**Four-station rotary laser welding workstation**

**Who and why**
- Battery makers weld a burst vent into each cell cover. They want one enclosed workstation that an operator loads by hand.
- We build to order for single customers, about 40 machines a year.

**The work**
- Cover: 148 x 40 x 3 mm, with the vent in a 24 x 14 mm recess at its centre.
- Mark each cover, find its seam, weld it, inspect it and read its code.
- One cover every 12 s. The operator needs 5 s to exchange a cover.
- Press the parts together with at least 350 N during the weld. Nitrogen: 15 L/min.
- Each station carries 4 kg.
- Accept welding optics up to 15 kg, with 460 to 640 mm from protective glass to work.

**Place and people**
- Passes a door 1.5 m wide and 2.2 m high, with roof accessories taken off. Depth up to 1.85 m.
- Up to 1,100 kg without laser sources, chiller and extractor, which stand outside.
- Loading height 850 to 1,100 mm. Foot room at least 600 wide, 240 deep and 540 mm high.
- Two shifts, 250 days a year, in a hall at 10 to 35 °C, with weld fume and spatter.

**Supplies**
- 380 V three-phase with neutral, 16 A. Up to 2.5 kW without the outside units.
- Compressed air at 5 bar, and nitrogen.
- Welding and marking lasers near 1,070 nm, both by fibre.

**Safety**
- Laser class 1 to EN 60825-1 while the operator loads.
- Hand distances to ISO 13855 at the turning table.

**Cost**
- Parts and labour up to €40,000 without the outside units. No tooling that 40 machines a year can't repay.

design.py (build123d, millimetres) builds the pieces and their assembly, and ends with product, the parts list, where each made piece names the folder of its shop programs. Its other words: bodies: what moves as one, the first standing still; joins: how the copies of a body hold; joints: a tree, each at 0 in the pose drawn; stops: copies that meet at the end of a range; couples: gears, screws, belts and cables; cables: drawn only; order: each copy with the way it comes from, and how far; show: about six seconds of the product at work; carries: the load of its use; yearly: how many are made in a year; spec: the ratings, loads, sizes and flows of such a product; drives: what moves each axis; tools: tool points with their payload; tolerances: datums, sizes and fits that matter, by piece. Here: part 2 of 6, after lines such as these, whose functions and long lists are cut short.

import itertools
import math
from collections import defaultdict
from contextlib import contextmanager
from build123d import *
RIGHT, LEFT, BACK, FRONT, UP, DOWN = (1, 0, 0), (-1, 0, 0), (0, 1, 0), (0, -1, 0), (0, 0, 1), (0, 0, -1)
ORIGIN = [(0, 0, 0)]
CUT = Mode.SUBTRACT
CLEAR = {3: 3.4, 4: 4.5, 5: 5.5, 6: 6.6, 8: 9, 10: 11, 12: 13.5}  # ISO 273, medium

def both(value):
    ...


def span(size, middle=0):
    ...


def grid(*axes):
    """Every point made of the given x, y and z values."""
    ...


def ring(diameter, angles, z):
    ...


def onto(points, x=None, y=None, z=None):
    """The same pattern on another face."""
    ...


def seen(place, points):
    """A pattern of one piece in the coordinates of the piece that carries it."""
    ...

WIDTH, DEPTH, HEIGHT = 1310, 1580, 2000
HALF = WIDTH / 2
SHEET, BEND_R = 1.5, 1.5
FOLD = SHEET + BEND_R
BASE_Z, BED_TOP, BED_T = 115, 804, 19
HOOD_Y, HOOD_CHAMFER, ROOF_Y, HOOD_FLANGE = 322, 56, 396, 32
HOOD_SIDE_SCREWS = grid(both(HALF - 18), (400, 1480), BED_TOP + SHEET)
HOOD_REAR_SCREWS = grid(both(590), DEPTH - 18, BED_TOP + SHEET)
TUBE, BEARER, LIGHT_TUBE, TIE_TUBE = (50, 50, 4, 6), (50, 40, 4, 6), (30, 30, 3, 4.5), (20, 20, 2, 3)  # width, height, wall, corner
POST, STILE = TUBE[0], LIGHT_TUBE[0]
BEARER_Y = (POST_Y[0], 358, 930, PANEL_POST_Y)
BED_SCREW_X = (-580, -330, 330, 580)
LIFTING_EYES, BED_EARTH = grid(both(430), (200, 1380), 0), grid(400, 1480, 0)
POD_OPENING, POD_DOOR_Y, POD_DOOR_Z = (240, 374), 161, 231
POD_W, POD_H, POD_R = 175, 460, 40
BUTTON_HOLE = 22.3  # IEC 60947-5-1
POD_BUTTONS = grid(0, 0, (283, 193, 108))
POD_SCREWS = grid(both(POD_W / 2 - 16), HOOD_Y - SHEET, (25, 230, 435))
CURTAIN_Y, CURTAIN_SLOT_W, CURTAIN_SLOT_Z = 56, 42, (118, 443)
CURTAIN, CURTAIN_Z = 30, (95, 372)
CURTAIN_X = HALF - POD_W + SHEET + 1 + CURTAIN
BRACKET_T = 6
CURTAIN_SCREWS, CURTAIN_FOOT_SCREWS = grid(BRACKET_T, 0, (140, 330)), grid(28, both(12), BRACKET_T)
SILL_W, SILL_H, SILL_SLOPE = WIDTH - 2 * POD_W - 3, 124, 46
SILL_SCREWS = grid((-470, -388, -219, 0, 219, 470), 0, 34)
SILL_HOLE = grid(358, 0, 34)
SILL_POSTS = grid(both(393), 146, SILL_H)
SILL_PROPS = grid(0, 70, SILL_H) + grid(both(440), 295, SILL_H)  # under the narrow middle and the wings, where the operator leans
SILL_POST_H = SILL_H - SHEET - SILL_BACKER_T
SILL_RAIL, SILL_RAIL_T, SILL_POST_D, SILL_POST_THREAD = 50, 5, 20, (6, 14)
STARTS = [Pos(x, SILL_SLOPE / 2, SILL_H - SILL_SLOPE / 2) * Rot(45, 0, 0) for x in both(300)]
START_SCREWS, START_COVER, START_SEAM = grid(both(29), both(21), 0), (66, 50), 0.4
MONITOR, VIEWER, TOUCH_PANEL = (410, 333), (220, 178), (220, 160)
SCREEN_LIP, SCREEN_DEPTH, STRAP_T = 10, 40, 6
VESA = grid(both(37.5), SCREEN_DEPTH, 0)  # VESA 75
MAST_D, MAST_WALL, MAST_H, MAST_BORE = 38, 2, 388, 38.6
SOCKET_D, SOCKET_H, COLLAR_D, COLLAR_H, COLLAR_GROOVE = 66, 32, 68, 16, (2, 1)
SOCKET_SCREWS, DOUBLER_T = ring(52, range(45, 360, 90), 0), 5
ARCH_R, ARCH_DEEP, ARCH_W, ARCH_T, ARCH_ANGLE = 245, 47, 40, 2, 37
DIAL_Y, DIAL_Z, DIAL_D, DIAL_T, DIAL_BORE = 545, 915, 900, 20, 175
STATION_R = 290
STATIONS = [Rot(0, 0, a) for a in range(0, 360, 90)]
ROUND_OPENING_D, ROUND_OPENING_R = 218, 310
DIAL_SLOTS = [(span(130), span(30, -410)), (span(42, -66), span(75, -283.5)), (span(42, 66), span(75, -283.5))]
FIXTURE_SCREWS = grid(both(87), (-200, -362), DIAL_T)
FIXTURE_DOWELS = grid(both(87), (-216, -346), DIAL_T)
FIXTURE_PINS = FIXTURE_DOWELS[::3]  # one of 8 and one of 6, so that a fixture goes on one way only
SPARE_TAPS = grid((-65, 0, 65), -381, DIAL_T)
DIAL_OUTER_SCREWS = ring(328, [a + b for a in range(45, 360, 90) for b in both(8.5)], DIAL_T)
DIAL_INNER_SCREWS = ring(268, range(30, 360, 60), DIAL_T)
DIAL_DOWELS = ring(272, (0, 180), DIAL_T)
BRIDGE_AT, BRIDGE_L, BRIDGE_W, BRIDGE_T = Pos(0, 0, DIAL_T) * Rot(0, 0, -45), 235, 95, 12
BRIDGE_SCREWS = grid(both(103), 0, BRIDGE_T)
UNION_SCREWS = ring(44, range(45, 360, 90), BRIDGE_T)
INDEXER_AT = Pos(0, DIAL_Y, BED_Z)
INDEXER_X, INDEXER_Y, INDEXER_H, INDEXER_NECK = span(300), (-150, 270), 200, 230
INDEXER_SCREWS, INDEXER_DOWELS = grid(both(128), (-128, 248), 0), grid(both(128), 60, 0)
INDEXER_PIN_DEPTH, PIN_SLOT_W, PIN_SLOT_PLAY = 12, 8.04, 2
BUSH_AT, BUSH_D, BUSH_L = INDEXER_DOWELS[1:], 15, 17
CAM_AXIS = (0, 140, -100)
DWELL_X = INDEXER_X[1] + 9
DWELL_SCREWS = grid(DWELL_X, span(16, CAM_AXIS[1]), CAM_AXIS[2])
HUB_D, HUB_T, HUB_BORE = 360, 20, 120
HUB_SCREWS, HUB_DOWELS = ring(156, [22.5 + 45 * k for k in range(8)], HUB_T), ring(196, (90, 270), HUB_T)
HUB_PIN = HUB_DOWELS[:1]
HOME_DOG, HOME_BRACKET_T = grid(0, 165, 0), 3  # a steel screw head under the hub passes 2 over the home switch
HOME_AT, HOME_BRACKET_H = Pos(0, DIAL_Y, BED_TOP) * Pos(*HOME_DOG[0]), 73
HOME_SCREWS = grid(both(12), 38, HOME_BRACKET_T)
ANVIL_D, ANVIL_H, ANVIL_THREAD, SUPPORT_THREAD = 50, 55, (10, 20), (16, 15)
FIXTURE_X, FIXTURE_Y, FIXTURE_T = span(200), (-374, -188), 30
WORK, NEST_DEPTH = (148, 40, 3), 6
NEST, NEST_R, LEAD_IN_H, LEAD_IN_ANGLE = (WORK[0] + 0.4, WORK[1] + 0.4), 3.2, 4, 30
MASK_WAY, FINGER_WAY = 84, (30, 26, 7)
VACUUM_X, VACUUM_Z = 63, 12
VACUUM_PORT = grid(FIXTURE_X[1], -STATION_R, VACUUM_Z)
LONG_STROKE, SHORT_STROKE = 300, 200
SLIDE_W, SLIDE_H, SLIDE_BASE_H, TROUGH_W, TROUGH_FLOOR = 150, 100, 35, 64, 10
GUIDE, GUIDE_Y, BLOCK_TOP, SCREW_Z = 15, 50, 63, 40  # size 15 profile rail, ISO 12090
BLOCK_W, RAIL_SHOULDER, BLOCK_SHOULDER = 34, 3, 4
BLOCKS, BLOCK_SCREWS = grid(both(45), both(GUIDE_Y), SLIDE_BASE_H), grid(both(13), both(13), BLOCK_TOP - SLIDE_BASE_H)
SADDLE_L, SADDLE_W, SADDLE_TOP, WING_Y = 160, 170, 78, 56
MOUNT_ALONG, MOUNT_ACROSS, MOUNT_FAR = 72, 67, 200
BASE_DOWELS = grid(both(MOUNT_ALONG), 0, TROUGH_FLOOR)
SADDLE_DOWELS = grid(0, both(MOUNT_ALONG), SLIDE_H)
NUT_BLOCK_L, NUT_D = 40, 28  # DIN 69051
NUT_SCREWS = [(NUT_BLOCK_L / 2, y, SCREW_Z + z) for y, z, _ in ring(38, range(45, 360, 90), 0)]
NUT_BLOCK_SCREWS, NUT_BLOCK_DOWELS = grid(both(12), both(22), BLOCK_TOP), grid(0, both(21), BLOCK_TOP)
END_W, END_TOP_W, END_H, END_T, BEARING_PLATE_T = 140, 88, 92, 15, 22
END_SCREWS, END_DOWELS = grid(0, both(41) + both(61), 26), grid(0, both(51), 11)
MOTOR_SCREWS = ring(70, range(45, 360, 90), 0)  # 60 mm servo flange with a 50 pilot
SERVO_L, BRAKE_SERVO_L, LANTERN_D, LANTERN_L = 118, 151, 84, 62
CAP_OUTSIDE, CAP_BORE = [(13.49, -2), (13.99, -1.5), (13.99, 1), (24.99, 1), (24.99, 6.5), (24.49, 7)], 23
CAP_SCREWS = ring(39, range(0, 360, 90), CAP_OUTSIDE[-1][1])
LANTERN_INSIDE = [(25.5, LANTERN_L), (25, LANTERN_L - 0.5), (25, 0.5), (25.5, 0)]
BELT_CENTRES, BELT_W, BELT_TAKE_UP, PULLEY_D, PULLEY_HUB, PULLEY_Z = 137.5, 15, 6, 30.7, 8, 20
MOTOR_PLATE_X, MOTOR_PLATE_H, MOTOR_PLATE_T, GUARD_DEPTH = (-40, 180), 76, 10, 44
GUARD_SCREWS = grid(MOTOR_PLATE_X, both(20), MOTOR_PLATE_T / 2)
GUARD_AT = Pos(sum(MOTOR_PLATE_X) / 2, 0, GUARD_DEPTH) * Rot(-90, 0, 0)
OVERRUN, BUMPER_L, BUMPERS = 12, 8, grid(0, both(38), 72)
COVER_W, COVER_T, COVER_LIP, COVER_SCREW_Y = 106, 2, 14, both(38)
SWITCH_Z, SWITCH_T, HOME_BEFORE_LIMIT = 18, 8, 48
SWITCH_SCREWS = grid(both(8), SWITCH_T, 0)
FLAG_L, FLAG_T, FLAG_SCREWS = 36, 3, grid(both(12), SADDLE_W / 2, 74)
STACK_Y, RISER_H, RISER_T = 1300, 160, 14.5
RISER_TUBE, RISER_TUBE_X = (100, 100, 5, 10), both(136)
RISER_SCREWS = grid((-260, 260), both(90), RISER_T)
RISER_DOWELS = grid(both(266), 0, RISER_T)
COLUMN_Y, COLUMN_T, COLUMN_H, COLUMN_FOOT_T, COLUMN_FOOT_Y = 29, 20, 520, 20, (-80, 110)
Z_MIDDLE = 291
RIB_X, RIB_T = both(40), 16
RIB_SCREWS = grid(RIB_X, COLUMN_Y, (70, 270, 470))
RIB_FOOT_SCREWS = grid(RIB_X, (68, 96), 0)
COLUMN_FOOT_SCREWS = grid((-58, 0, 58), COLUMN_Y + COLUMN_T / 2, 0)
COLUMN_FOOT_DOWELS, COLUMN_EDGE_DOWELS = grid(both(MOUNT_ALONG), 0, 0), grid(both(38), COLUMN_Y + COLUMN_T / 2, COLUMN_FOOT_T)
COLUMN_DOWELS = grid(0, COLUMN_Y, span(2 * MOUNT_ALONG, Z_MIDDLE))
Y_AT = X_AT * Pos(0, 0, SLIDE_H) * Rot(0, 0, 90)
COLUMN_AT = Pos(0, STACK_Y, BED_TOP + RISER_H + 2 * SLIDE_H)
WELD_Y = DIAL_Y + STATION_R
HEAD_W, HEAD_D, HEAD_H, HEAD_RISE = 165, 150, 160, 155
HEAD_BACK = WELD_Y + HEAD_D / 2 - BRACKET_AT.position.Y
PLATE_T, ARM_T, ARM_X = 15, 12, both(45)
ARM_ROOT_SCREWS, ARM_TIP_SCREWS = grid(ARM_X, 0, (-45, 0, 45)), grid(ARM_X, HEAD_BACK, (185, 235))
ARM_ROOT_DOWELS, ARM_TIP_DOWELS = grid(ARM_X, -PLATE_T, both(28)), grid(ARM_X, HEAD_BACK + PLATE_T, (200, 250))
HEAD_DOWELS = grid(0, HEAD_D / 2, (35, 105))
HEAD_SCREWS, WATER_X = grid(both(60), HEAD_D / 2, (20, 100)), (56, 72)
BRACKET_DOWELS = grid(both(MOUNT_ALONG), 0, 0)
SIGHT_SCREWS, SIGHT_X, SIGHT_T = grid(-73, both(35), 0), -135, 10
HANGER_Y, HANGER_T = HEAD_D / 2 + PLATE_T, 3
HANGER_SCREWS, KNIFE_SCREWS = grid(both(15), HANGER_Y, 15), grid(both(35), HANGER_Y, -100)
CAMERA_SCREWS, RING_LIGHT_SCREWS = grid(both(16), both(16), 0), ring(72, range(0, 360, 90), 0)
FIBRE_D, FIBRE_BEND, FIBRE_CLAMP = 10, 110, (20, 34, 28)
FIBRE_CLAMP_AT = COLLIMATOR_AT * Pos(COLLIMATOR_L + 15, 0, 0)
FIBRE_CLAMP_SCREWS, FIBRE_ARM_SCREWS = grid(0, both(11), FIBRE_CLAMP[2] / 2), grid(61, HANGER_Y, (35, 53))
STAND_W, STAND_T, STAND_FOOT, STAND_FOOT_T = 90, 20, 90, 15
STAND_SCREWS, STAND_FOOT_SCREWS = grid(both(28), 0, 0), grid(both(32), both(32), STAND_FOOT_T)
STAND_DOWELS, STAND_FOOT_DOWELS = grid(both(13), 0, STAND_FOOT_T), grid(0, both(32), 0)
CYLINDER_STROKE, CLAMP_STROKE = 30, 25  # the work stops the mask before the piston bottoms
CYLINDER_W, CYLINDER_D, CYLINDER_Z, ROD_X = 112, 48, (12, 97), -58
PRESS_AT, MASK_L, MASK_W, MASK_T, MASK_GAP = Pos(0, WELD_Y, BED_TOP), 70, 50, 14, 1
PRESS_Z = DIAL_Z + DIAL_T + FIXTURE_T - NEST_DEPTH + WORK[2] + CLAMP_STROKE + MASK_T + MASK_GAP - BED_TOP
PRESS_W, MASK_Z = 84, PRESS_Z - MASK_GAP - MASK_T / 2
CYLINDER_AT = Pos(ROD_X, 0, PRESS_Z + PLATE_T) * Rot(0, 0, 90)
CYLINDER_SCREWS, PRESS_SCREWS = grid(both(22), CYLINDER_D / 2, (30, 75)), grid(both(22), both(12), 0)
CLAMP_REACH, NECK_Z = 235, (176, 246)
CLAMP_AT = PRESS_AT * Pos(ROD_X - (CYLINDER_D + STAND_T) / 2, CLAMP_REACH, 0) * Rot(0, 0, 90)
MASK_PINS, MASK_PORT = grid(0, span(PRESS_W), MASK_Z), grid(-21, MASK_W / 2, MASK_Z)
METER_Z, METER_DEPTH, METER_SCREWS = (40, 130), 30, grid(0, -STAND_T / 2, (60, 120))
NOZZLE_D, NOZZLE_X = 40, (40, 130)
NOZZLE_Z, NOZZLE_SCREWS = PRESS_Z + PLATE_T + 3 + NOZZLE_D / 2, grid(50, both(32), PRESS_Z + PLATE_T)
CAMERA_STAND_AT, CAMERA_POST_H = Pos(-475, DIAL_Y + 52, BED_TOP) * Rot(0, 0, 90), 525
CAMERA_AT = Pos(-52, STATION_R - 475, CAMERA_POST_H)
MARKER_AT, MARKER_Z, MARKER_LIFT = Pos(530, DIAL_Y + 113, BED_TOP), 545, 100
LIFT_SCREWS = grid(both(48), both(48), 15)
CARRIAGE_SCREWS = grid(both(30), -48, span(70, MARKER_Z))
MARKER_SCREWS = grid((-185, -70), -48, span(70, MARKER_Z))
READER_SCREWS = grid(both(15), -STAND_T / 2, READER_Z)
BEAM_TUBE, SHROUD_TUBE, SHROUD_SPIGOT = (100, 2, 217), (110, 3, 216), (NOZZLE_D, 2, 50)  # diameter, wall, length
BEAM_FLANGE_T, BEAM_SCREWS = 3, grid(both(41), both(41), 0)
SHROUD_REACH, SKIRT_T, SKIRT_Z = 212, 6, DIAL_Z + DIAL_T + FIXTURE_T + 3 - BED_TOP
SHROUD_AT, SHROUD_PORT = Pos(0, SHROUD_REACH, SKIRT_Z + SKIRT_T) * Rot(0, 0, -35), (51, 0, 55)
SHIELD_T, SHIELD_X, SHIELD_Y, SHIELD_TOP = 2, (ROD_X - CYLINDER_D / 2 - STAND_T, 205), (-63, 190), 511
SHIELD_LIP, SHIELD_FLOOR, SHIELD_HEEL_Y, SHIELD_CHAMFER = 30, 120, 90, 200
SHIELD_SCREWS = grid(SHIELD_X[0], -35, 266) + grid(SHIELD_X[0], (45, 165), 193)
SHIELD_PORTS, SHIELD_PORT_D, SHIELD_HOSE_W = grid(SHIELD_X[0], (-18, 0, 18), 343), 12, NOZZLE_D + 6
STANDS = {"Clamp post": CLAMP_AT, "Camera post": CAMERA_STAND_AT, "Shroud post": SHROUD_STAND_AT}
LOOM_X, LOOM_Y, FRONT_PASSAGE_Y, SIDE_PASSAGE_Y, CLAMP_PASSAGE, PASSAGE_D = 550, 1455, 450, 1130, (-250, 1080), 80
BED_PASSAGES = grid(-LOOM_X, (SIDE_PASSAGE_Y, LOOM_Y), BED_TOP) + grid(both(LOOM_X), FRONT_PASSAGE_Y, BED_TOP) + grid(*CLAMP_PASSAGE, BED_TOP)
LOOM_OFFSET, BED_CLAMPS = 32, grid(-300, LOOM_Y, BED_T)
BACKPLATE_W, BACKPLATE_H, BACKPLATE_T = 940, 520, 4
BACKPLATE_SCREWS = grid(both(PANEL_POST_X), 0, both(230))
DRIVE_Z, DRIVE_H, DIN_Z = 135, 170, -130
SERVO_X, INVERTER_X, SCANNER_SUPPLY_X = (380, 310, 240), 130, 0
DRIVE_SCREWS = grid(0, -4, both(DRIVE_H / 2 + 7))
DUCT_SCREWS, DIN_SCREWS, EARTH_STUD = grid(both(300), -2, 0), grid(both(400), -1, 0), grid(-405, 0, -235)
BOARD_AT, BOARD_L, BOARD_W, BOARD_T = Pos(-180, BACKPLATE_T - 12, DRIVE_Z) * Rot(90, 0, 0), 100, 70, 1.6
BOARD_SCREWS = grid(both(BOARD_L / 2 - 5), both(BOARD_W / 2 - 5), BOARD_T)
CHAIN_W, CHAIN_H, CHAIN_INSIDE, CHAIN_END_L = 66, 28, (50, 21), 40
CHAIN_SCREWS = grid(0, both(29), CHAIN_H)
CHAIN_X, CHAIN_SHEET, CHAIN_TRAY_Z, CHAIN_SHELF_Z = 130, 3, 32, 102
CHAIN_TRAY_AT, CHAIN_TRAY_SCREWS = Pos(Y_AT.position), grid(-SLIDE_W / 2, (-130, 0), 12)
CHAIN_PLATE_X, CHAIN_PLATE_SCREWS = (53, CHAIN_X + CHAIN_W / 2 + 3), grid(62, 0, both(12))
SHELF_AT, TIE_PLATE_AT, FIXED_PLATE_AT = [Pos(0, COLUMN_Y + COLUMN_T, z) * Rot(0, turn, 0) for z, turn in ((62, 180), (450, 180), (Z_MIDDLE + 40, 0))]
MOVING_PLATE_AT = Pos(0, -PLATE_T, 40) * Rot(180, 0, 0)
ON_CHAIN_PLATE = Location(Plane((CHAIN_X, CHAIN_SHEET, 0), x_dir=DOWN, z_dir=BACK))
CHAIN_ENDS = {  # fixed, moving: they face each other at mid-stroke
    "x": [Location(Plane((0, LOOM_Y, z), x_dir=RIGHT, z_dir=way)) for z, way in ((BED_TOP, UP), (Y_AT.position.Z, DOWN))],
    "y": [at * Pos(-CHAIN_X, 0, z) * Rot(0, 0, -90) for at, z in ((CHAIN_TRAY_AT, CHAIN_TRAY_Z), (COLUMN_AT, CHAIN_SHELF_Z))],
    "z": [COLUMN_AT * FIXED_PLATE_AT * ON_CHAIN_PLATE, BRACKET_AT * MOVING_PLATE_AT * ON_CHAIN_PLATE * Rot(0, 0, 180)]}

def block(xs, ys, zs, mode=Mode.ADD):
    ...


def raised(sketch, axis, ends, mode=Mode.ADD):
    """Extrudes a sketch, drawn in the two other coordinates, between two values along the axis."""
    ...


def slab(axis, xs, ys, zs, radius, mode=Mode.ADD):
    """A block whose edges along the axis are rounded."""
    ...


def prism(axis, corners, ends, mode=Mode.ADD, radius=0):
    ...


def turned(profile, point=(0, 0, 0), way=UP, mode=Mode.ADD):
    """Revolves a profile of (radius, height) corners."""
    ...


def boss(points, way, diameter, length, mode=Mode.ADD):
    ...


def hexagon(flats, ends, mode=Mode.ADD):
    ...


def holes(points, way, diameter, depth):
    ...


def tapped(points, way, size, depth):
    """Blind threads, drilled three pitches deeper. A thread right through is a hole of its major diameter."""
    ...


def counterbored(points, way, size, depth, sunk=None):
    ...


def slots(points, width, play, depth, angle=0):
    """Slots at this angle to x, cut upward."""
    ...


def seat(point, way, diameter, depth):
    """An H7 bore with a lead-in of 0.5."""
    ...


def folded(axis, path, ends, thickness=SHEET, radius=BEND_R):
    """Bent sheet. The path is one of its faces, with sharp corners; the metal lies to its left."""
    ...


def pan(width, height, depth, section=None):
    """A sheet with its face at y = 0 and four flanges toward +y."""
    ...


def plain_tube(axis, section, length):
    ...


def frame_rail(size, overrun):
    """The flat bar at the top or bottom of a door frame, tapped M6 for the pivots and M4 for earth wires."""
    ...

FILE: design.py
def jack_screws(size):
    return grid(span(size[0] - SCREEN_LIP), SCREEN_DEPTH + STRAP_T, 0)


def screen_strap(size):  # its two jack screws draw a screen against the hood from behind
    with BuildPart() as part:
        slab("y", span(size[0] + SCREEN_LIP), (SCREEN_DEPTH, SCREEN_DEPTH + STRAP_T), span(40), 4)
        holes(VESA, BACK, CLEAR[4], STRAP_T)
        holes(jack_screws(size), FRONT, 5, STRAP_T)
    return part.part


def make_long_strap():
    return screen_strap(MONITOR)


def make_short_strap():
    return screen_strap(VIEWER)


# ======== Pods and sill

def make_pod_wrap():
    with BuildPart() as part:
        folded("x", [(HOOD_Y, POD_H), (0, POD_H), (0, 0)], span(POD_W - 2 * SHEET), radius=POD_R)
        holes(POD_BUTTONS, BACK, BUTTON_HOLE, SHEET)
    return part.part


def pod_cheek(side, outer):
    """A pod's side: the outer one has the door, the inner one the light curtain's slot."""
    x = side * POD_W / 2
    with BuildPart() as part:
        folded("z", [(x, 0), (x, HOOD_Y), (x - side * 30, HOOD_Y)][::side], (0, POD_H))
        fillet(part.edges().filter_by(Axis.X).sort_by_distance((x, 0, POD_H))[0], POD_R + SHEET)
        block(span(POD_W), (HOOD_Y - FOLD - 1, HOOD_Y), (POD_H - 2, POD_H), CUT)
        holes([p for p in POD_SCREWS if p[0] * side > 0], BACK, 6.4, SHEET)
        if outer:
            block(span(POD_W), span(POD_OPENING[0], POD_DOOR_Y), span(POD_OPENING[1], POD_DOOR_Z), CUT)
        else:
            block(span(POD_W), span(CURTAIN_SLOT_W, CURTAIN_Y), CURTAIN_SLOT_Z, CUT)
    return part.part


def make_right_outer_cheek():
    return pod_cheek(1, True)


def make_right_inner_cheek():
    return pod_cheek(-1, False)


def make_left_outer_cheek():
    return pod_cheek(-1, True)


def make_left_inner_cheek():
    return pod_cheek(1, False)


def make_pod_door_rail():
    return frame_rail(POD_OPENING, STILE / 2)


def make_pod_strike():
    return plain_tube("z", LIGHT_TUBE, POD_OPENING[1])


def make_curtain_bracket():
    with BuildPart() as part:
        folded("y", [(0, CURTAIN_Z[1] - 20), (0, 0), (44, 0)], span(46), BRACKET_T, BRACKET_T)
        holes(CURTAIN_SCREWS, LEFT, CLEAR[5], BRACKET_T)
        holes(CURTAIN_FOOT_SCREWS, DOWN, CLEAR[6], BRACKET_T)
    return part.part


def make_sill():
    with BuildPart() as part:
        folded("x", [(HOOD_Y - 1, SILL_H), (SILL_SLOPE, SILL_H), (0, SILL_H - SILL_SLOPE), (0, 0)], span(SILL_W))
        holes(grid(0, DIAL_Y, SILL_H), DOWN, DIAL_D + 8, SHEET)
        holes(SILL_SCREWS, BACK, CLEAR[4], SHEET)
        holes(SILL_HOLE, BACK, 12, SHEET)
        holes(SILL_POSTS, DOWN, CLEAR[6], SHEET)
        with Locations(*STARTS):
            Box(*[side + 2 * START_SEAM for side in START_COVER], 4 * SHEET, mode=CUT)
    return part.part


def make_sill_backer():  # carries the sill's top on five posts
    with BuildPart() as part:
        slab("z", span(SILL_W - 2), (SILL_SLOPE + 4, HOOD_Y - 2), (SILL_POST_H, SILL_H - SHEET), 3)
        holes(grid(0, DIAL_Y, SILL_H), DOWN, DIAL_D + 10, SILL_H)
        holes(SILL_POSTS, DOWN, CLEAR[6], SILL_H)
    return part.part


def make_sill_rail():
    leg, wall = SILL_RAIL, SILL_RAIL_T
    with BuildPart() as part:
        prism("x", [(0, 0), (leg, 0), (leg, wall), (wall, wall), (wall, leg), (0, leg)], span(SILL_W - 3))
        holes(SILL_SCREWS, BACK, 4, wall)
        holes(grid(BED_SCREW_X[1:3], POST / 2, 0), UP, CLEAR[8], wall)
    return part.part


def make_sill_post():
    with BuildPart() as part:
        boss(ORIGIN, UP, SILL_POST_D, SILL_POST_H)
        tapped(ORIGIN, UP, *SILL_POST_THREAD)
        tapped(grid(0, 0, SILL_POST_H), DOWN, *SILL_POST_THREAD)
    return part.part


def make_button_plate():  # backs the sill under a start button
    with BuildPart() as part:
        slab("z", span(86), span(54), (-3, 0), 3)
        holes(ORIGIN, DOWN, BUTTON_HOLE, 3)
        holes(START_SCREWS, DOWN, 3, 3)
    return part.part


def make_button_cover():  # lies flush in the sill
    with BuildPart() as part:
        slab("z", span(START_COVER[0]), span(START_COVER[1]), (-SHEET, 0), 1)
        holes(ORIGIN, DOWN, BUTTON_HOLE, SHEET)
        holes(START_SCREWS, DOWN, CLEAR[3], SHEET)
    return part.part


# ======== Fibre mast

def mast_ring(diameter, height, screws=(), groove=None):
    """A ring on the mast tube, locked by an M6 set screw."""
    bore = MAST_BORE / 2
    with BuildPart() as part:
        turned([(bore, 0), (diameter / 2, 0), (diameter / 2, height - 1), (diameter / 2 - 1, height), (bore + 1, height), (bore, height - 1)])
        holes(grid(0, 0, height / 2), BACK, 6, diameter)
        if screws:
            tapped(screws, UP, 6, 13)
        if groove:
            (low, high), root = span(groove[0], height / 2), diameter / 2 - groove[1]
            turned([(root, low), (diameter, low), (diameter, high), (root, high)], mode=CUT)
    return part.part


def make_mast_socket():
    return mast_ring(SOCKET_D, SOCKET_H, SOCKET_SCREWS)


def make_mast_collar():
    return mast_ring(COLLAR_D, COLLAR_H, groove=COLLAR_GROOVE)


def make_mast_tube():
    with BuildPart() as part:
        boss(ORIGIN, UP, MAST_D, MAST_H)
        holes(ORIGIN, UP, MAST_D - 2 * MAST_WALL, MAST_H)
    return part.part


def arch(deep, ends, corner=0):
    with BuildSketch() as outline:
        Circle(ARCH_R + deep)
        Circle(ARCH_R, mode=CUT)
        Polygon((0, 0), *[p[:2] for p in ring(4 * ARCH_R, span(2 * ARCH_ANGLE, 90), 0)], align=None, mode=Mode.INTERSECT)
        if corner:
            fillet(outline.vertices().filter_by(lambda v: math.hypot(v.X, v.Y) > ARCH_R + 1), corner)
    with BuildPart() as part:
        raised(outline.sketch, "y", ends)
    return part.part


def make_arch_floor():
    return arch(ARCH_T, span(ARCH_W))


def make_arch_cheek():
    return arch(ARCH_DEEP, span(ARCH_T), 12)


# ======== Bed and dial

def curtain_at(side):
    return Pos(side * CURTAIN_X, CURTAIN_Y, BED_TOP) * Rot(0, 0, 90 - 90 * side)


def bed_dowels():
    stands = [p for at in STANDS.values() for p in seen(at, STAND_FOOT_DOWELS)]
    return onto(seen(INDEXER_AT, INDEXER_DOWELS[:1]) + seen(Pos(0, STACK_Y, 0), RISER_DOWELS) + stands, z=0)


def make_bed():
    m6 = HOOD_SIDE_SCREWS + HOOD_REAR_SCREWS + BED_CLAMPS + BED_EARTH + [p for side in both(1) for p in seen(curtain_at(side), CURTAIN_FOOT_SCREWS)]
    m8 = seen(Pos(0, STACK_Y, 0), RISER_SCREWS) + seen(MARKER_AT, LIFT_SCREWS) + [p for at in STANDS.values() for p in seen(at, STAND_FOOT_SCREWS)]
    m4 = seen(CHAIN_ENDS["x"][0], CHAIN_SCREWS) + seen(HOME_AT, HOME_SCREWS)
    through = [(m6, 6), (m8, 8), (bed_dowels(), 8), (grid(BED_SCREW_X, BEARER_Y, 0), CLEAR[8]), (SILL_POSTS + SILL_PROPS, CLEAR[6]),
               (grid(0, WELD_Y, 0), CLEAR[10]), (LIFTING_EYES, 12), (seen(INDEXER_AT, BUSH_AT), BUSH_D),
               (seen(INDEXER_AT, INDEXER_SCREWS), CLEAR[12]), (grid(0, DIAL_Y, 0), INDEXER_NECK + 4), (BED_PASSAGES, PASSAGE_D)]
    with BuildPart() as part:
        slab("z", both(HALF), (0, DEPTH), (0, BED_T), 2)
        for points, diameter in through:
            holes(onto(points, z=0), UP, diameter, BED_T)
        tapped(onto(m4, z=BED_T), DOWN, 4, 11)
        tapped(grid((-87, 0, 87), 0, BED_T / 2), BACK, 5, 10)
    return part.part


def make_dial():
    with BuildPart() as part:
        boss(ORIGIN, UP, DIAL_D, DIAL_T)
        holes(ORIGIN, UP, DIAL_BORE, DIAL_T)
        holes(ring(2 * ROUND_OPENING_R, range(45, 360, 90), 0), UP, ROUND_OPENING_D, DIAL_T)
        with BuildSketch() as slots:
            for xs, ys in DIAL_SLOTS:
                with Locations(*[station * Pos(sum(xs) / 2, sum(ys) / 2) for station in STATIONS]):
                    RectangleRounded(xs[1] - xs[0], ys[1] - ys[0], 5.5)
        extrude(slots.sketch, DIAL_T, mode=CUT)
        holes([p for station in STATIONS for p in seen(station, FIXTURE_SCREWS + FIXTURE_DOWELS + SPARE_TAPS)], DOWN, 6, DIAL_T)
        holes(onto(seen(BRIDGE_AT, BRIDGE_SCREWS), z=DIAL_T), DOWN, 6, DIAL_T)
        holes(DIAL_DOWELS + [p for station in STATIONS for p in seen(station, FIXTURE_PINS[:1])], DOWN, 8, DIAL_T)
        counterbored(DIAL_OUTER_SCREWS, DOWN, 10, DIAL_T)
        counterbored(DIAL_INNER_SCREWS, DOWN, 8, DIAL_T)
    return part.part


def make_union_bridge():
    with BuildPart() as part:
        slab("z", span(BRIDGE_L), span(BRIDGE_W), (0, BRIDGE_T), 2)
        counterbored(BRIDGE_SCREWS, DOWN, 6, BRIDGE_T)
        counterbored(UNION_SCREWS, DOWN, 5, BRIDGE_T)
    return part.part


def make_dial_hub():
    with BuildPart() as part:
        boss(ORIGIN, UP, HUB_D, HUB_T)
        seat((0, 0, 0), UP, HUB_BORE, HUB_T)
        counterbored(HUB_SCREWS, DOWN, 8, HUB_T)
        holes(onto(DIAL_OUTER_SCREWS, z=0), UP, 10, HUB_T)
        holes(onto(DIAL_INNER_SCREWS + DIAL_DOWELS + HOME_DOG, z=0), UP, 8, HUB_T)
        slots(onto(HUB_PIN, z=0), PIN_SLOT_W, PIN_SLOT_PLAY, HUB_T, 90)
    return part.part


def make_dwell_cam():  # covers its switch through the 90 degrees of dwell
    _, y, z = CAM_AXIS
    with BuildSketch() as outline:
        Circle(64)
        Polygon((0, 0), (70, 70), (-70, 70), align=None, mode=Mode.INTERSECT)
        Circle(20)
    with BuildPart() as part:
        raised(Pos(y, z) * outline.sketch, "x", (DWELL_X, DWELL_X + 3))
        holes(DWELL_SCREWS, RIGHT, CLEAR[5], 3)
    return part.part


def home_switch_at():
    return Pos(0, 0, HOME_BRACKET_H) * Rot(90, 0, 0)


def make_home_bracket():
    t, top = HOME_BRACKET_T, HOME_BRACKET_H - HOME_BRACKET_T
    with BuildPart() as part:
        folded("x", [(-8, top), (18, top), (18, 0), (48, 0)], span(40), t, t)
        holes(seen(home_switch_at(), onto(SWITCH_SCREWS, y=0)), DOWN, 3, t)
        holes(HOME_SCREWS, DOWN, CLEAR[4], t)
    return part.part


def make_anvil():  # carries the work support that backs the dial under the clamp
    r = ANVIL_D / 2
    with BuildPart() as part:
        turned([(0, 0), (r, 0), (r, ANVIL_H - 2), (r - 2, ANVIL_H), (0, ANVIL_H)])
        tapped(ORIGIN, UP, *ANVIL_THREAD)
        tapped(grid(0, 0, ANVIL_H), DOWN, *SUPPORT_THREAD)
    return part.part


def fixture_block():
    floor, (finger_w, finger_l, finger_deep) = FIXTURE_T - NEST_DEPTH, FINGER_WAY
    with BuildPart() as part:
        slab("z", FIXTURE_X, FIXTURE_Y, (0, FIXTURE_T), 6)
        slab("z", span(NEST[0]), span(NEST[1], -STATION_R), (floor, FIXTURE_T), NEST_R, CUT)
        block(span(MASK_WAY), FIXTURE_Y, (floor + 1, FIXTURE_T), CUT)
        for y in span(WORK[1] + finger_l - 6, -STATION_R):  # a fingertip gets 3 under each long edge
            slab("z", span(finger_w), span(finger_l, y), (floor - finger_deep, FIXTURE_T), 10, CUT)
        slab("z", span(136), span(10, -STATION_R), (floor - 2, floor), 4, CUT)
        counterbored(onto(FIXTURE_SCREWS, z=FIXTURE_T), DOWN, 6, FIXTURE_T)
        for point, diameter in zip(onto(FIXTURE_PINS, z=0), (8, 6)):
            holes([point], UP, diameter, FIXTURE_T)
        holes(grid(VACUUM_X, -STATION_R, floor), DOWN, 3.4, floor - VACUUM_Z)
        holes(VACUUM_PORT, LEFT, 4.2, FIXTURE_X[1] - VACUUM_X + 3)
        holes(VACUUM_PORT, LEFT, 5, 8)
    return part.part


def make_fixture():  # a nest that guides the cover plate in from 2 aside, and holds it by vacuum
    with BuildPart() as part:
        add(fixture_block())
        with BuildSketch(Plane((0, -STATION_R, FIXTURE_T - LEAD_IN_H))):
            RectangleRounded(*NEST, NEST_R)
        extrude(amount=LEAD_IN_H, taper=-LEAD_IN_ANGLE, mode=CUT)
    return part.part


# ======== Slides

def half_base(stroke):
    return (stroke + SADDLE_L) / 2 + OVERRUN + BUMPER_L


def rail_screws(stroke):
    return [side * x for side in both(1) for x in range(30, int(half_base(stroke)) - 20, 60)]


def mount_screws(stroke):
    along = both(MOUNT_ALONG) + (both(MOUNT_FAR) if stroke == LONG_STROKE else ())
    return grid(along, both(MOUNT_ACROSS), SLIDE_BASE_H)


def switches(stroke):
    """The home switch, between two limit switches that trip 2 beyond the stroke and 10 short of the buffers; the drive stops in 7."""
    limit = (stroke + FLAG_L) / 2 + 2
    return [Pos(x, SLIDE_W / 2, SWITCH_Z) for x in (-limit, limit - HOME_BEFORE_LIMIT, limit)]


def slide_base(stroke):
    half = half_base(stroke)
    with BuildPart() as part:
        block(both(half), span(SLIDE_W), (0, SLIDE_BASE_H))
        block(both(half), both(GUIDE_Y - GUIDE / 2), (0, SLIDE_BASE_H + RAIL_SHOULDER))  # both rails are pushed against these shoulders
        block(both(half), span(TROUGH_W), (TROUGH_FLOOR, SLIDE_H), CUT)
        tapped(grid(rail_screws(stroke), both(GUIDE_Y), SLIDE_BASE_H), DOWN, 4, 12)
        counterbored(mount_screws(stroke), DOWN, 6, SLIDE_BASE_H)
        holes(BASE_DOWELS, DOWN, 6, TROUGH_FLOOR)
        for x, way in ((half, LEFT), (-half, RIGHT)):
            tapped(onto(END_SCREWS, x=x), way, 6, 19)
            holes(onto(END_DOWELS, x=x), way, 6, 13)
        tapped([p for at in switches(stroke) for p in seen(at, onto(SWITCH_SCREWS, y=0))], FRONT, 3, 7)
    return part.part


def make_long_slide_base():
    return slide_base(LONG_STROKE)


def make_short_slide_base():
    with BuildPart() as part:
        add(slide_base(SHORT_STROKE))
        holes(seen(Y_AT.inverse() * CHAIN_ENDS["x"][1], onto(CHAIN_SCREWS, z=0)), UP, 4, TROUGH_FLOOR)
        tapped(seen(Y_AT.inverse() * CHAIN_TRAY_AT, CHAIN_TRAY_SCREWS), BACK, 5, 11)
    return part.part


def end_block(thickness):
    """What both end plates share. The inner face is x = 0."""
    side = [(END_W / 2, 1), (END_W / 2, SLIDE_BASE_H), (END_TOP_W / 2, END_H)]
    prism("x", side + [(-y, z) for y, z in reversed(side)], (0, thickness))
    counterbored(onto(END_SCREWS, x=thickness), LEFT, 6, thickness)
    holes(BUMPERS + END_DOWELS, RIGHT, 6, thickness)
    tapped(grid(END_T / 2, COVER_SCREW_Y, END_H), DOWN, 4, 9)


def make_end_plate():
    with BuildPart() as part:
        end_block(END_T)
        seat((0, 0, SCREW_Z), RIGHT, 26, 9)  # 1 deeper than the bearing, which floats as the screw warms
        holes(grid(0, 0, SCREW_Z), RIGHT, 20, END_T)
    return part.part


def make_bearing_plate():
    with BuildPart() as part:
        end_block(BEARING_PLATE_T)
        seat((BEARING_PLATE_T, 0, SCREW_Z), LEFT, 28, 18)
        holes(grid(0, 0, SCREW_Z), RIGHT, 23, BEARING_PLATE_T)
        holes([(0, y, SCREW_Z + z) for y, z, _ in MOTOR_SCREWS], RIGHT, 5, BEARING_PLATE_T)
        tapped([(BEARING_PLATE_T, y, SCREW_Z + z) for y, z, _ in CAP_SCREWS], LEFT, 4, 11)
    return part.part


def make_bearing_cap():
    """Clamps the outer rings of the matched bearings, and centres the lantern or the motor plate."""
    low, high = CAP_OUTSIDE[0][1], CAP_OUTSIDE[-1][1]
    with BuildPart() as part:
        turned([*CAP_OUTSIDE, (CAP_BORE / 2, high), (CAP_BORE / 2, low)])
        holes(CAP_SCREWS, DOWN, CLEAR[4], high)
    return part.part


def make_motor_lantern():
    with BuildPart() as part:
        turned([(LANTERN_D / 2, 0), (LANTERN_D / 2, LANTERN_L), *LANTERN_INSIDE])
        holes(MOTOR_SCREWS, UP, CLEAR[5], LANTERN_L)
        holes(grid(0, 0, (18, 41)), LEFT, 14, LANTERN_D)  # for the key to the coupling's screws
    return part.part


def make_motor_plate():
    """The motor is drawn back in its slots until the belt is taut."""
    motor = Pos(BELT_CENTRES - BELT_TAKE_UP / 4, 0, 0)
    with BuildPart() as part:
        slab("z", MOTOR_PLATE_X, span(MOTOR_PLATE_H), (0, MOTOR_PLATE_T), 3)
        seat((0, 0, 0), UP, 50, MOTOR_PLATE_T)
        holes(MOTOR_SCREWS, UP, CLEAR[5], MOTOR_PLATE_T)
        slots(seen(motor, ORIGIN), 50.2, BELT_TAKE_UP, MOTOR_PLATE_T)
        slots(seen(motor, MOTOR_SCREWS), CLEAR[5], BELT_TAKE_UP, MOTOR_PLATE_T)
        for points, way in ((GUARD_SCREWS[:2], RIGHT), (GUARD_SCREWS[2:], LEFT)):
            tapped(points, way, 4, 8)
    return part.part

def make_belt_guard():
    width = MOTOR_PLATE_X[1] - MOTOR_PLATE_X[0] + 2 * SHEET
    with BuildPart() as part:
        pan(width, MOTOR_PLATE_H + 4, GUARD_DEPTH)
        holes(onto(seen(GUARD_AT.inverse(), GUARD_SCREWS[:2]), x=-width / 2), RIGHT, CLEAR[4], width)
    return part.part


def make_saddle():
    with BuildPart() as part:
        slab("z", span(SADDLE_L), span(SADDLE_W), (BLOCK_TOP - BLOCK_SHOULDER, SLIDE_H), 3)
        block(span(SADDLE_L), (-GUIDE_Y - BLOCK_W / 2, SADDLE_W), (0, BLOCK_TOP), CUT)  # leaves the edge that two blocks lie against
        block(span(SADDLE_L), both(WING_Y), (SADDLE_TOP, SLIDE_H), CUT)
        deep = SLIDE_H - SADDLE_TOP
        counterbored(onto([p for at in BLOCKS for p in seen(Pos(*at), BLOCK_SCREWS)], z=SLIDE_H), DOWN, 4, SLIDE_H, deep + 3)
        counterbored(onto(NUT_BLOCK_SCREWS, z=SADDLE_TOP), DOWN, 5, SLIDE_H)
        tapped(grid(both(MOUNT_ACROSS), both(MOUNT_ALONG), SLIDE_H), DOWN, 6, 15)
        holes(SADDLE_DOWELS + onto(NUT_BLOCK_DOWELS, z=SLIDE_H), DOWN, 6, SLIDE_H)
        tapped(FLAG_SCREWS, FRONT, 3, 8)
    return part.part


def make_nut_block():
    with BuildPart() as part:
        block(span(NUT_BLOCK_L), span(56), (SCREW_Z - 22, BLOCK_TOP))
        seat((NUT_BLOCK_L / 2, 0, SCREW_Z), LEFT, NUT_D, NUT_BLOCK_L)
        tapped(NUT_SCREWS, LEFT, 5, 12)
        tapped(NUT_BLOCK_SCREWS, DOWN, 5, 13)
        holes(NUT_BLOCK_DOWELS, DOWN, 6, 13)
    return part.part


def cover_screws(stroke):
    return grid(both(half_base(stroke) + END_T / 2), COVER_SCREW_Y, END_H + COVER_T)


def slide_cover(stroke):
    (y0, y1), top = span(COVER_W), END_H + COVER_T
    with BuildPart() as part:
        folded("x", [(y1, top - COVER_LIP), (y1, top), (y0, top), (y0, top - COVER_LIP)], both(half_base(stroke) + END_T), COVER_T, COVER_T)
        holes(cover_screws(stroke), DOWN, CLEAR[4], COVER_T)
    return part.part


def make_long_slide_cover():
    return slide_cover(LONG_STROKE)


def make_short_slide_cover():
    return slide_cover(SHORT_STROKE)


def make_switch_flag():
    with BuildPart() as part:
        slab("y", span(FLAG_L), (SADDLE_W / 2, SADDLE_W / 2 + FLAG_T), (SWITCH_Z - 6, SADDLE_TOP + 4), 2)
        holes(FLAG_SCREWS, BACK, CLEAR[3], FLAG_T)
    return part.part


# ======== Seats of the energy chains

def make_chain_tray():
    side = -SLIDE_W / 2
    with BuildPart() as part:
        folded("y", [(side, 2), (side, CHAIN_TRAY_Z), (-CHAIN_PLATE_X[1], CHAIN_TRAY_Z)], (-165, CHAIN_END_L / 2), CHAIN_SHEET, CHAIN_SHEET)
        holes(CHAIN_TRAY_SCREWS, LEFT, CLEAR[5], CHAIN_SHEET)
        holes(seen(CHAIN_TRAY_AT.inverse() * CHAIN_ENDS["y"][0], CHAIN_SCREWS), DOWN, 4, CHAIN_H + CHAIN_SHEET)
    return part.part


def make_chain_shelf():
    (inner, outer), (_, y, z), t = CHAIN_PLATE_X, SHELF_AT.position, CHAIN_SHEET
    low, high = span(CHAIN_END_L, z)
    with BuildPart() as part:
        folded("x", [(y + t, low), (y + t, CHAIN_SHELF_Z), (-CHAIN_END_L / 2, CHAIN_SHELF_Z)], (-outer, outer - 2 * CHAIN_X), t, t)
        block((-outer, -inner), (y, y + t), (low, high))
        holes(seen(SHELF_AT, CHAIN_PLATE_SCREWS), BACK, CLEAR[4], t)
        holes(seen(COLUMN_AT.inverse() * CHAIN_ENDS["y"][1], CHAIN_SCREWS), DOWN, 4, CHAIN_H + t)
    return part.part


def make_chain_plate():
    """Takes a chain's end, or a loom clamp in the middle."""
    with BuildPart() as part:
        slab("y", CHAIN_PLATE_X, (0, CHAIN_SHEET), span(CHAIN_END_L), 3)
        holes(CHAIN_PLATE_SCREWS, BACK, CLEAR[4], CHAIN_SHEET)
        holes(seen(ON_CHAIN_PLATE, CHAIN_SCREWS), FRONT, 4, CHAIN_H + CHAIN_SHEET)
        holes(seen(ON_CHAIN_PLATE, ORIGIN), FRONT, 6, CHAIN_SHEET)
    return part.part


# ======== Riser, column and head bracket

def make_riser_foot():
    with BuildPart() as part:
        slab("z", span(560), span(220), (0, RISER_T), 10)
        holes(RISER_SCREWS, DOWN, CLEAR[8], RISER_T)
        holes(RISER_DOWELS, DOWN, 8, RISER_T)
        holes(grid(RISER_TUBE_X, 0, 0), UP, 40, RISER_T)
    return part.part


def make_riser_leg():
    return plain_tube("z", RISER_TUBE, RISER_H - 2 * RISER_T)


def make_riser_top():
    with BuildPart() as part:
        slab("z", span(480), span(170), (-RISER_T, 0), 10)
        holes(onto(mount_screws(LONG_STROKE) + BASE_DOWELS, z=0), DOWN, 6, RISER_T)
    return part.part


def make_column_foot():
    with BuildPart() as part:
        slab("z", span(SADDLE_W), COLUMN_FOOT_Y, (0, COLUMN_FOOT_T), 3)
        counterbored(grid(both(MOUNT_ALONG), both(MOUNT_ACROSS), COLUMN_FOOT_T), DOWN, 6, COLUMN_FOOT_T)
        counterbored(COLUMN_FOOT_SCREWS + RIB_FOOT_SCREWS, UP, 8, COLUMN_FOOT_T)
        holes(COLUMN_FOOT_DOWELS, UP, 6, COLUMN_FOOT_T)
        holes(COLUMN_EDGE_DOWELS, DOWN, 8, COLUMN_FOOT_T)
    return part.part


def make_column_plate():
    with BuildPart() as part:
        block(span(SLIDE_W), (COLUMN_Y, COLUMN_Y + COLUMN_T), (COLUMN_FOOT_T, COLUMN_FOOT_T + COLUMN_H))
        holes([(y, COLUMN_Y, Z_MIDDLE + x) for x, y, _ in mount_screws(LONG_STROKE)] + COLUMN_DOWELS, BACK, 6, COLUMN_T)
        counterbored(RIB_SCREWS, BACK, 8, COLUMN_T)
        tapped(onto(COLUMN_FOOT_SCREWS, z=COLUMN_FOOT_T), UP, 8, 17)
        holes(COLUMN_EDGE_DOWELS, UP, 8, 15)
        tapped([p for at in (SHELF_AT, TIE_PLATE_AT, FIXED_PLATE_AT) for p in seen(at, CHAIN_PLATE_SCREWS)], FRONT, 4, 11)
    return part.part


def make_column_rib():
    front, rear, foot, top = COLUMN_Y + COLUMN_T, COLUMN_FOOT_Y[1], COLUMN_FOOT_T, COLUMN_H - 20
    with BuildPart() as part:
        prism("x", [(front, foot), (rear, foot), (rear, foot + 80), (front + 28, top), (front, top)], span(RIB_T))
        tapped(onto(RIB_SCREWS[:3], x=0, y=front), BACK, 8, 17)
        tapped(onto(RIB_FOOT_SCREWS[:2], x=0, z=foot), UP, 8, 17)
    return part.part


def make_bracket_back():
    with BuildPart() as part:
        slab("y", span(SADDLE_W), (-PLATE_T, 0), span(SADDLE_L), 3)
        counterbored(grid(both(MOUNT_ALONG), -PLATE_T, both(MOUNT_ACROSS)), BACK, 6, PLATE_T)
        counterbored(ARM_ROOT_SCREWS, FRONT, 6, PLATE_T)
        holes(BRACKET_DOWELS + onto(ARM_ROOT_DOWELS, y=0), FRONT, 6, PLATE_T)
        holes(seen(MOVING_PLATE_AT, CHAIN_PLATE_SCREWS), BACK, 4, PLATE_T)
    return part.part


def make_bracket_arm():
    root, tip = -PLATE_T, HEAD_BACK + PLATE_T
    with BuildPart() as part:
        prism("x", [(root, -70), (root, 70), (tip, HEAD_RISE + 110), (tip, HEAD_RISE + 10)], span(ARM_T))
        holes([(-ARM_T / 2, root + (tip - root) * k / 4, (HEAD_RISE + 60) * k / 4) for k in (1, 2, 3)], RIGHT, 50, ARM_T)
        tapped(onto(ARM_ROOT_SCREWS[:3], x=0, y=root), FRONT, 6, 14)
        tapped(onto(ARM_TIP_SCREWS[:2], x=0, y=tip), BACK, 6, 14)
        holes(onto(ARM_ROOT_DOWELS[:2], x=0), FRONT, 6, 13)
        holes(onto(ARM_TIP_DOWELS[:2], x=0), BACK, 6, 13)
    return part.part


def head_plate_dowels():
    return HEAD_DOWELS[:1] + [(x, HEAD_D / 2, z - HEAD_RISE) for x, _, z in ARM_TIP_DOWELS]


def make_head_plate():
    face = HEAD_D / 2
    with BuildPart() as part:
        slab("y", span(140), (face, face + PLATE_T), (0, 120), 3)
        holes(HEAD_SCREWS, BACK, CLEAR[6], PLATE_T)
        counterbored([(x, face, z - HEAD_RISE) for x, _, z in ARM_TIP_SCREWS], BACK, 6, PLATE_T)
        holes(head_plate_dowels(), BACK, 6, PLATE_T)
        with BuildSketch() as pin_slot:  # for the head's upper pin, and points at the lower one
            with Locations(HEAD_DOWELS[1][::2]):
                SlotCenterToCenter(PIN_SLOT_PLAY, 6.04, rotation=90)
        raised(pin_slot.sketch, "y", (face, face + PLATE_T), CUT)
        holes(HANGER_SCREWS + FIBRE_ARM_SCREWS, FRONT, 5, PLATE_T)
    return part.part


def make_fibre_arm():
    """Takes the fibre's weight and whip off its plug and the collimator."""
    (x, y, z), back = FIBRE_CLAMP_AT.position, HANGER_Y + HANGER_T
    root, tip, low, top = HEAD_W / 2 + 3, x + FIBRE_CLAMP[0] / 2, 27, z - FIBRE_CLAMP[2] / 2
    with BuildPart() as part:
        folded("x", [(back, low), (back, top), (y - FIBRE_CLAMP[1] / 2, top)], (root, tip), HANGER_T, HANGER_T)
        prism("z", [(root, 0), (tip - 24, 0), (tip - 50, back - 22), (root, back - 22)], (low, top), CUT)
        block((ARM_X[1] + ARM_T / 2 + 2, root), (HANGER_Y, back), (low, top - 2 * HANGER_T))
        holes(FIBRE_ARM_SCREWS, BACK, CLEAR[5], HANGER_T)
        holes(seen(FIBRE_CLAMP_AT, FIBRE_CLAMP_SCREWS), DOWN, 4, FIBRE_CLAMP[2] + HANGER_T)
    return part.part


def camera_seat(at):
    """Holes for a camera on top of a plate and its ring light underneath."""
    holes(seen(at, ORIGIN), UP, 32, SIGHT_T)
    counterbored(seen(at, CAMERA_SCREWS), UP, 3, SIGHT_T)
    holes(seen(at, RING_LIGHT_SCREWS), UP, CLEAR[4], SIGHT_T)


def make_sight_plate():
    with BuildPart() as part:
        slab("z", (SIGHT_X - 45, -64), span(90), (-SIGHT_T, 0), 6)
        holes(SIGHT_SCREWS, DOWN, CLEAR[5], SIGHT_T)
        camera_seat(Pos(SIGHT_X, 0, -SIGHT_T))
    return part.part


def make_knife_hanger():
    with BuildPart() as part:
        prism("y", [(-45, -112), (45, -112), (45, -85), (25, -65), (25, 27), (-25, 27), (-25, -65), (-45, -85)], (HANGER_Y, HANGER_Y + HANGER_T), radius=3)
        holes(HANGER_SCREWS + KNIFE_SCREWS, BACK, CLEAR[5], HANGER_T)
    return part.part


# ======== Clamp, camera stand, marker plate and shroud

def make_stand_foot():
    with BuildPart() as part:
        slab("z", span(STAND_FOOT), span(STAND_FOOT), (0, STAND_FOOT_T), 4)
        holes(STAND_FOOT_SCREWS, DOWN, CLEAR[8], STAND_FOOT_T)
        counterbored(STAND_SCREWS, UP, 8, STAND_FOOT_T)
        holes(STAND_DOWELS, DOWN, 6, STAND_FOOT_T)
        holes(STAND_FOOT_DOWELS, UP, 8, STAND_FOOT_T)
    return part.part


def post_foot():
    tapped(onto(STAND_SCREWS, z=STAND_FOOT_T), UP, 8, 17)
    holes(STAND_DOWELS, UP, 6, 13)


def upright(height):
    block(span(STAND_W), span(STAND_T), (STAND_FOOT_T, height))
    post_foot()
    tapped(onto(STAND_SCREWS, z=height), DOWN, 8, 17)


def make_camera_post():
    with BuildPart() as part:
        upright(CAMERA_POST_H)
        holes(grid(0, -STAND_T / 2, range(95, CAMERA_POST_H - 50, 75)), BACK, 30, STAND_T)
        holes(READER_SCREWS, BACK, 4, STAND_T)
    return part.part


def make_camera_arm():
    x, y, top = CAMERA_AT.position
    with BuildPart() as part:
        prism("z", [(-45, 10), (x - 45, y + 45), (x - 45, y - 45), (x + 45, y - 45), (45, -30), (45, 10)], (top, top + SIGHT_T), radius=6)
        holes(onto(STAND_SCREWS, z=top), UP, CLEAR[8], SIGHT_T)
        camera_seat(CAMERA_AT)
    return part.part


def make_clamp_post():  # a gooseneck that reaches over the dial and under the Y slide
    (front, rear), (nose, nape), (low, high) = span(STAND_W), span(STAND_W, -CLAMP_REACH), NECK_Z
    chin, crown = [CYLINDER_AT.position.Z + z for z in CYLINDER_Z]
    with BuildSketch() as outline:
        Polygon((front, STAND_FOOT_T), (rear, STAND_FOOT_T), (rear, high), (nape, high), (nape, crown), (nose, crown), (nose, chin), (nape, low), (front, low), align=None)
        fillet(outline.vertices().filter_by(lambda v: v.Y > STAND_FOOT_T), 15)
    with BuildPart() as part:
        raised(outline.sketch, "y", span(STAND_T))
        post_foot()
        holes(METER_SCREWS, BACK, 4, STAND_T)
        holes(seen(CLAMP_AT.inverse() * PRESS_AT * CYLINDER_AT, CYLINDER_SCREWS), BACK, CLEAR[6], STAND_T)
        holes(seen(CLAMP_AT.inverse() * PRESS_AT, SHIELD_SCREWS), FRONT, 5, STAND_T)
    return part.part


def make_pressure_plate():  # the mask rocks between its two lugs, so that it bears evenly though the cylinder stands aside
    zs, lug = (PRESS_Z, PRESS_Z + PLATE_T), (MASK_Z - 6, PRESS_Z)
    with BuildPart() as part:
        slab("z", (ROD_X - 22, 62), span(PRESS_W), zs, 8)
        for side in both(1):
            block(span(20), (side * (MASK_W / 2 + 0.1), side * PRESS_W / 2), lug)
        holes(MASK_PINS[:1], BACK, 6, PRESS_W)
        slab("z", span(40), span(30), zs, 7, CUT)
        counterbored(seen(CYLINDER_AT, onto(PRESS_SCREWS, z=-PLATE_T)), UP, 6, PLATE_T)
        holes(NOZZLE_SCREWS, DOWN, 5, PLATE_T)
    return part.part


def make_weld_mask():  # presses round the seam; the nitrogen spends its speed in a side chamber and floods the window at about 1 m/s
    low, high = span(MASK_T, MASK_Z)
    with BuildPart() as part:
        slab("z", span(MASK_L), span(MASK_W), (low, high), 4)
        slab("z", span(34), span(22), (low, high), 7, CUT)
        slab("z", (-28, 0), span(22), (low, high - 3), 4, CUT)
        for y, way in zip(span(MASK_W), (BACK, FRONT)):
            holes(grid(0, y, MASK_Z), way, 6.1, 9)
        holes(MASK_PORT, FRONT, 4.2, MASK_W / 2)
        holes(MASK_PORT, FRONT, 5, 8)
    return part.part


def make_fume_nozzle():
    mouth = grid(NOZZLE_X[0], 0, NOZZLE_Z)
    with BuildPart() as part:
        boss(mouth, RIGHT, NOZZLE_D, NOZZLE_X[1] - NOZZLE_X[0])
        holes(mouth, RIGHT, NOZZLE_D - 2 * SHEET, NOZZLE_X[1])
    return part.part


def make_nozzle_tab():
    z = PRESS_Z + PLATE_T
    with BuildPart() as part:
        slab("z", (38, 62), span(80), (z, z + 3), 3)
        holes(NOZZLE_SCREWS, UP, CLEAR[5], 3)
    return part.part


def make_weld_shield():  # stands between the loading opening and the clamp, which works while the operator loads
    (left, right), (front, rear), t = SHIELD_X, SHIELD_Y, SHIELD_T
    low, top, fold = SKIRT_Z, SHIELD_TOP, 2 * t
    with BuildPart() as part:
        folded("z", [(right, rear), (right, front), (left, front), (left, rear)], (low, top - fold), t, t)
        folded("x", [(front, top - 2 * fold), (front, top - t), (front + SHIELD_LIP, top - t)], (left + t, right - t), t, t)
        block((right - t, right + t), (front - t, rear), (low, low + fold), CUT)
        folded("y", [(right, low + 2 * fold), (right, low + t), (right - SHIELD_FLOOR, low + t)], (front + t, rear), t, t)
        block((left - t, left), (SHIELD_HEEL_Y, rear), (low - FIXTURE_T, low))  # reaches down to the dial behind the fixtures
        prism("x", [(rear - SHIELD_CHAMFER, top), (rear, top - SHIELD_CHAMFER), (rear, top)], (left - t, right + t), CUT)  # clears the head's bracket and hoses
        holes(SHIELD_SCREWS, LEFT, CLEAR[5], t)
        holes(SHIELD_PORTS + onto(seen(CYLINDER_AT, CYLINDER_SCREWS), x=left), LEFT, SHIELD_PORT_D, t)
        with BuildSketch() as hose_way:
            with Locations((0, NOZZLE_Z - CLAMP_STROKE / 2)):
                SlotCenterToCenter(CLAMP_STROKE, SHIELD_HOSE_W, rotation=90)
        raised(hose_way.sketch, "x", (right, right + t), CUT)
    return part.part


def make_marker_plate():
    with BuildPart() as part:
        slab("y", (-200, 48), (-48 - PLATE_T, -48), span(100, MARKER_Z), 4)
        counterbored(onto(CARRIAGE_SCREWS, y=-48 - PLATE_T), BACK, 6, PLATE_T)
        holes(MARKER_SCREWS, FRONT, CLEAR[6], PLATE_T)
    return part.part


def round_tube(diameter, wall, length):
    return sleeve(diameter - 2 * wall, diameter, length)


def make_beam_flange():
    with BuildPart() as part:
        slab("z", span(104), span(100), (-BEAM_FLANGE_T, 0), 4)
        holes(ORIGIN, DOWN, 91, BEAM_FLANGE_T)
        holes(BEAM_SCREWS, DOWN, CLEAR[4], BEAM_FLANGE_T)
    return part.part


def make_beam_tube():
    return round_tube(*BEAM_TUBE)


def make_shroud_tube():
    with BuildPart() as part:
        add(round_tube(*SHROUD_TUBE))
        holes(onto([SHROUD_PORT], x=0), RIGHT, NOZZLE_D, SHROUD_TUBE[0])
    return part.part


def make_shroud_spigot():
    return round_tube(*SHROUD_SPIGOT)


def make_shroud_skirt():  # lets no ray out that rises by more than 4 degrees
    side = [(STAND_W / 2, -STAND_T / 2), *grid(90, span(180, SHROUD_REACH))]
    with BuildPart() as part:
        prism("z", side + [(-x, y) for x, y in reversed(side)], (SKIRT_Z, SKIRT_Z + SKIRT_T), radius=6)
        holes(seen(SHROUD_AT, ORIGIN), DOWN, 90, SKIRT_T)
        holes(onto(STAND_SCREWS, z=SKIRT_Z), UP, CLEAR[8], SKIRT_T)
    return part.part


def make_shroud_post():
    with BuildPart() as part:
        upright(SKIRT_Z)
    return part.part


# ======== Electrics

def make_backplate():
    drives = [p for x in (*SERVO_X, INVERTER_X, SCANNER_SUPPLY_X) for p in seen(Pos(x, 0, DRIVE_Z), DRIVE_SCREWS)]
    with BuildPart() as part:
        slab("y", span(BACKPLATE_W), (0, BACKPLATE_T), span(BACKPLATE_H), 5)
        holes(BACKPLATE_SCREWS, BACK, 7.5, BACKPLATE_T)
        holes(EARTH_STUD, BACK, 6, BACKPLATE_T)
        holes(onto(drives + DUCT_SCREWS + onto(DIN_SCREWS, z=DIN_Z), y=0), BACK, 4, BACKPLATE_T)
        holes(onto(seen(BOARD_AT, BOARD_SCREWS), y=0), BACK, 4.2, BACKPLATE_T)
    return part.part


def make_brake_board():
    with BuildPart() as part:
        block(span(BOARD_L), span(BOARD_W), (0, BOARD_T))
        holes(BOARD_SCREWS, DOWN, 3.2, BOARD_T)
    return part.part


# ======== Standard parts

SCREW_HEADS = {"ISO4762": {3: (5.5, 3, 2.5), 4: (7, 4, 3), 5: (8.5, 5, 4), 6: (10, 6, 5), 8: (13, 8, 6), 10: (16, 10, 8), 12: (18, 12, 10)},
               "ISO7380": {3: (5.7, 1.65, 2), 4: (7.6, 2.2, 2.5), 5: (9.5, 2.75, 3), 6: (10.5, 3.3, 4)},  # diameter, height, key
               "ISO4017": {5: (8, 3.5), 8: (13, 5.3)}}  # flats, height


def shank(size, length):
    return [(0, -length), (size / 2 - 0.4, -length), (size / 2, 0.4 - length), (size / 2, 0)]


def make_cap_screw(size, length):
    diameter, height, key = SCREW_HEADS["ISO4762"][size]
    with BuildPart() as part:
        turned([*shank(size, length), (diameter / 2, 0), (diameter / 2, height), (0, height)])
        hexagon(key, (height / 2, height), CUT)
    return part.part


def make_button_screw(size, length):
    diameter, height, key = SCREW_HEADS["ISO7380"][size]
    with BuildPart() as part:
        turned([*shank(size, length), (diameter / 2, 0), (diameter / 2, height / 4), (0.65 * key, height), (0, height)])
        hexagon(key, (height / 3, height), CUT)
    return part.part


def revolved(profile):
    with BuildPart() as part:
        turned(profile)
    return part.part


def sleeve(bore, outside, height):
    return revolved([(bore / 2, 0), (outside / 2, 0), (outside / 2, height), (bore / 2, height)])


def nut(size, flats, height):
    with BuildPart() as part:
        hexagon(flats, (0, height))
        holes(ORIGIN, UP, size, height)
    return part.part


def make_dowel(size, length):
    r, lead = size / 2, size / 10
    return revolved([(0, 0), (r - lead, 0), (r, lead), (r, length - lead), (r - lead, length), (0, length)])


def make_diamond_pin(size, length):
    with BuildPart() as part:
        add(make_dowel(size, length))
        boss(grid(0, 0, 1), UP, size + 0.02, length / 2 - 1)
        for side in both(size):
            prism("z", [(side / 3, 0), (side / 8, size / 2), (side, 0), (side / 8, -size / 2)], (length / 2, length), CUT)
    return part.part
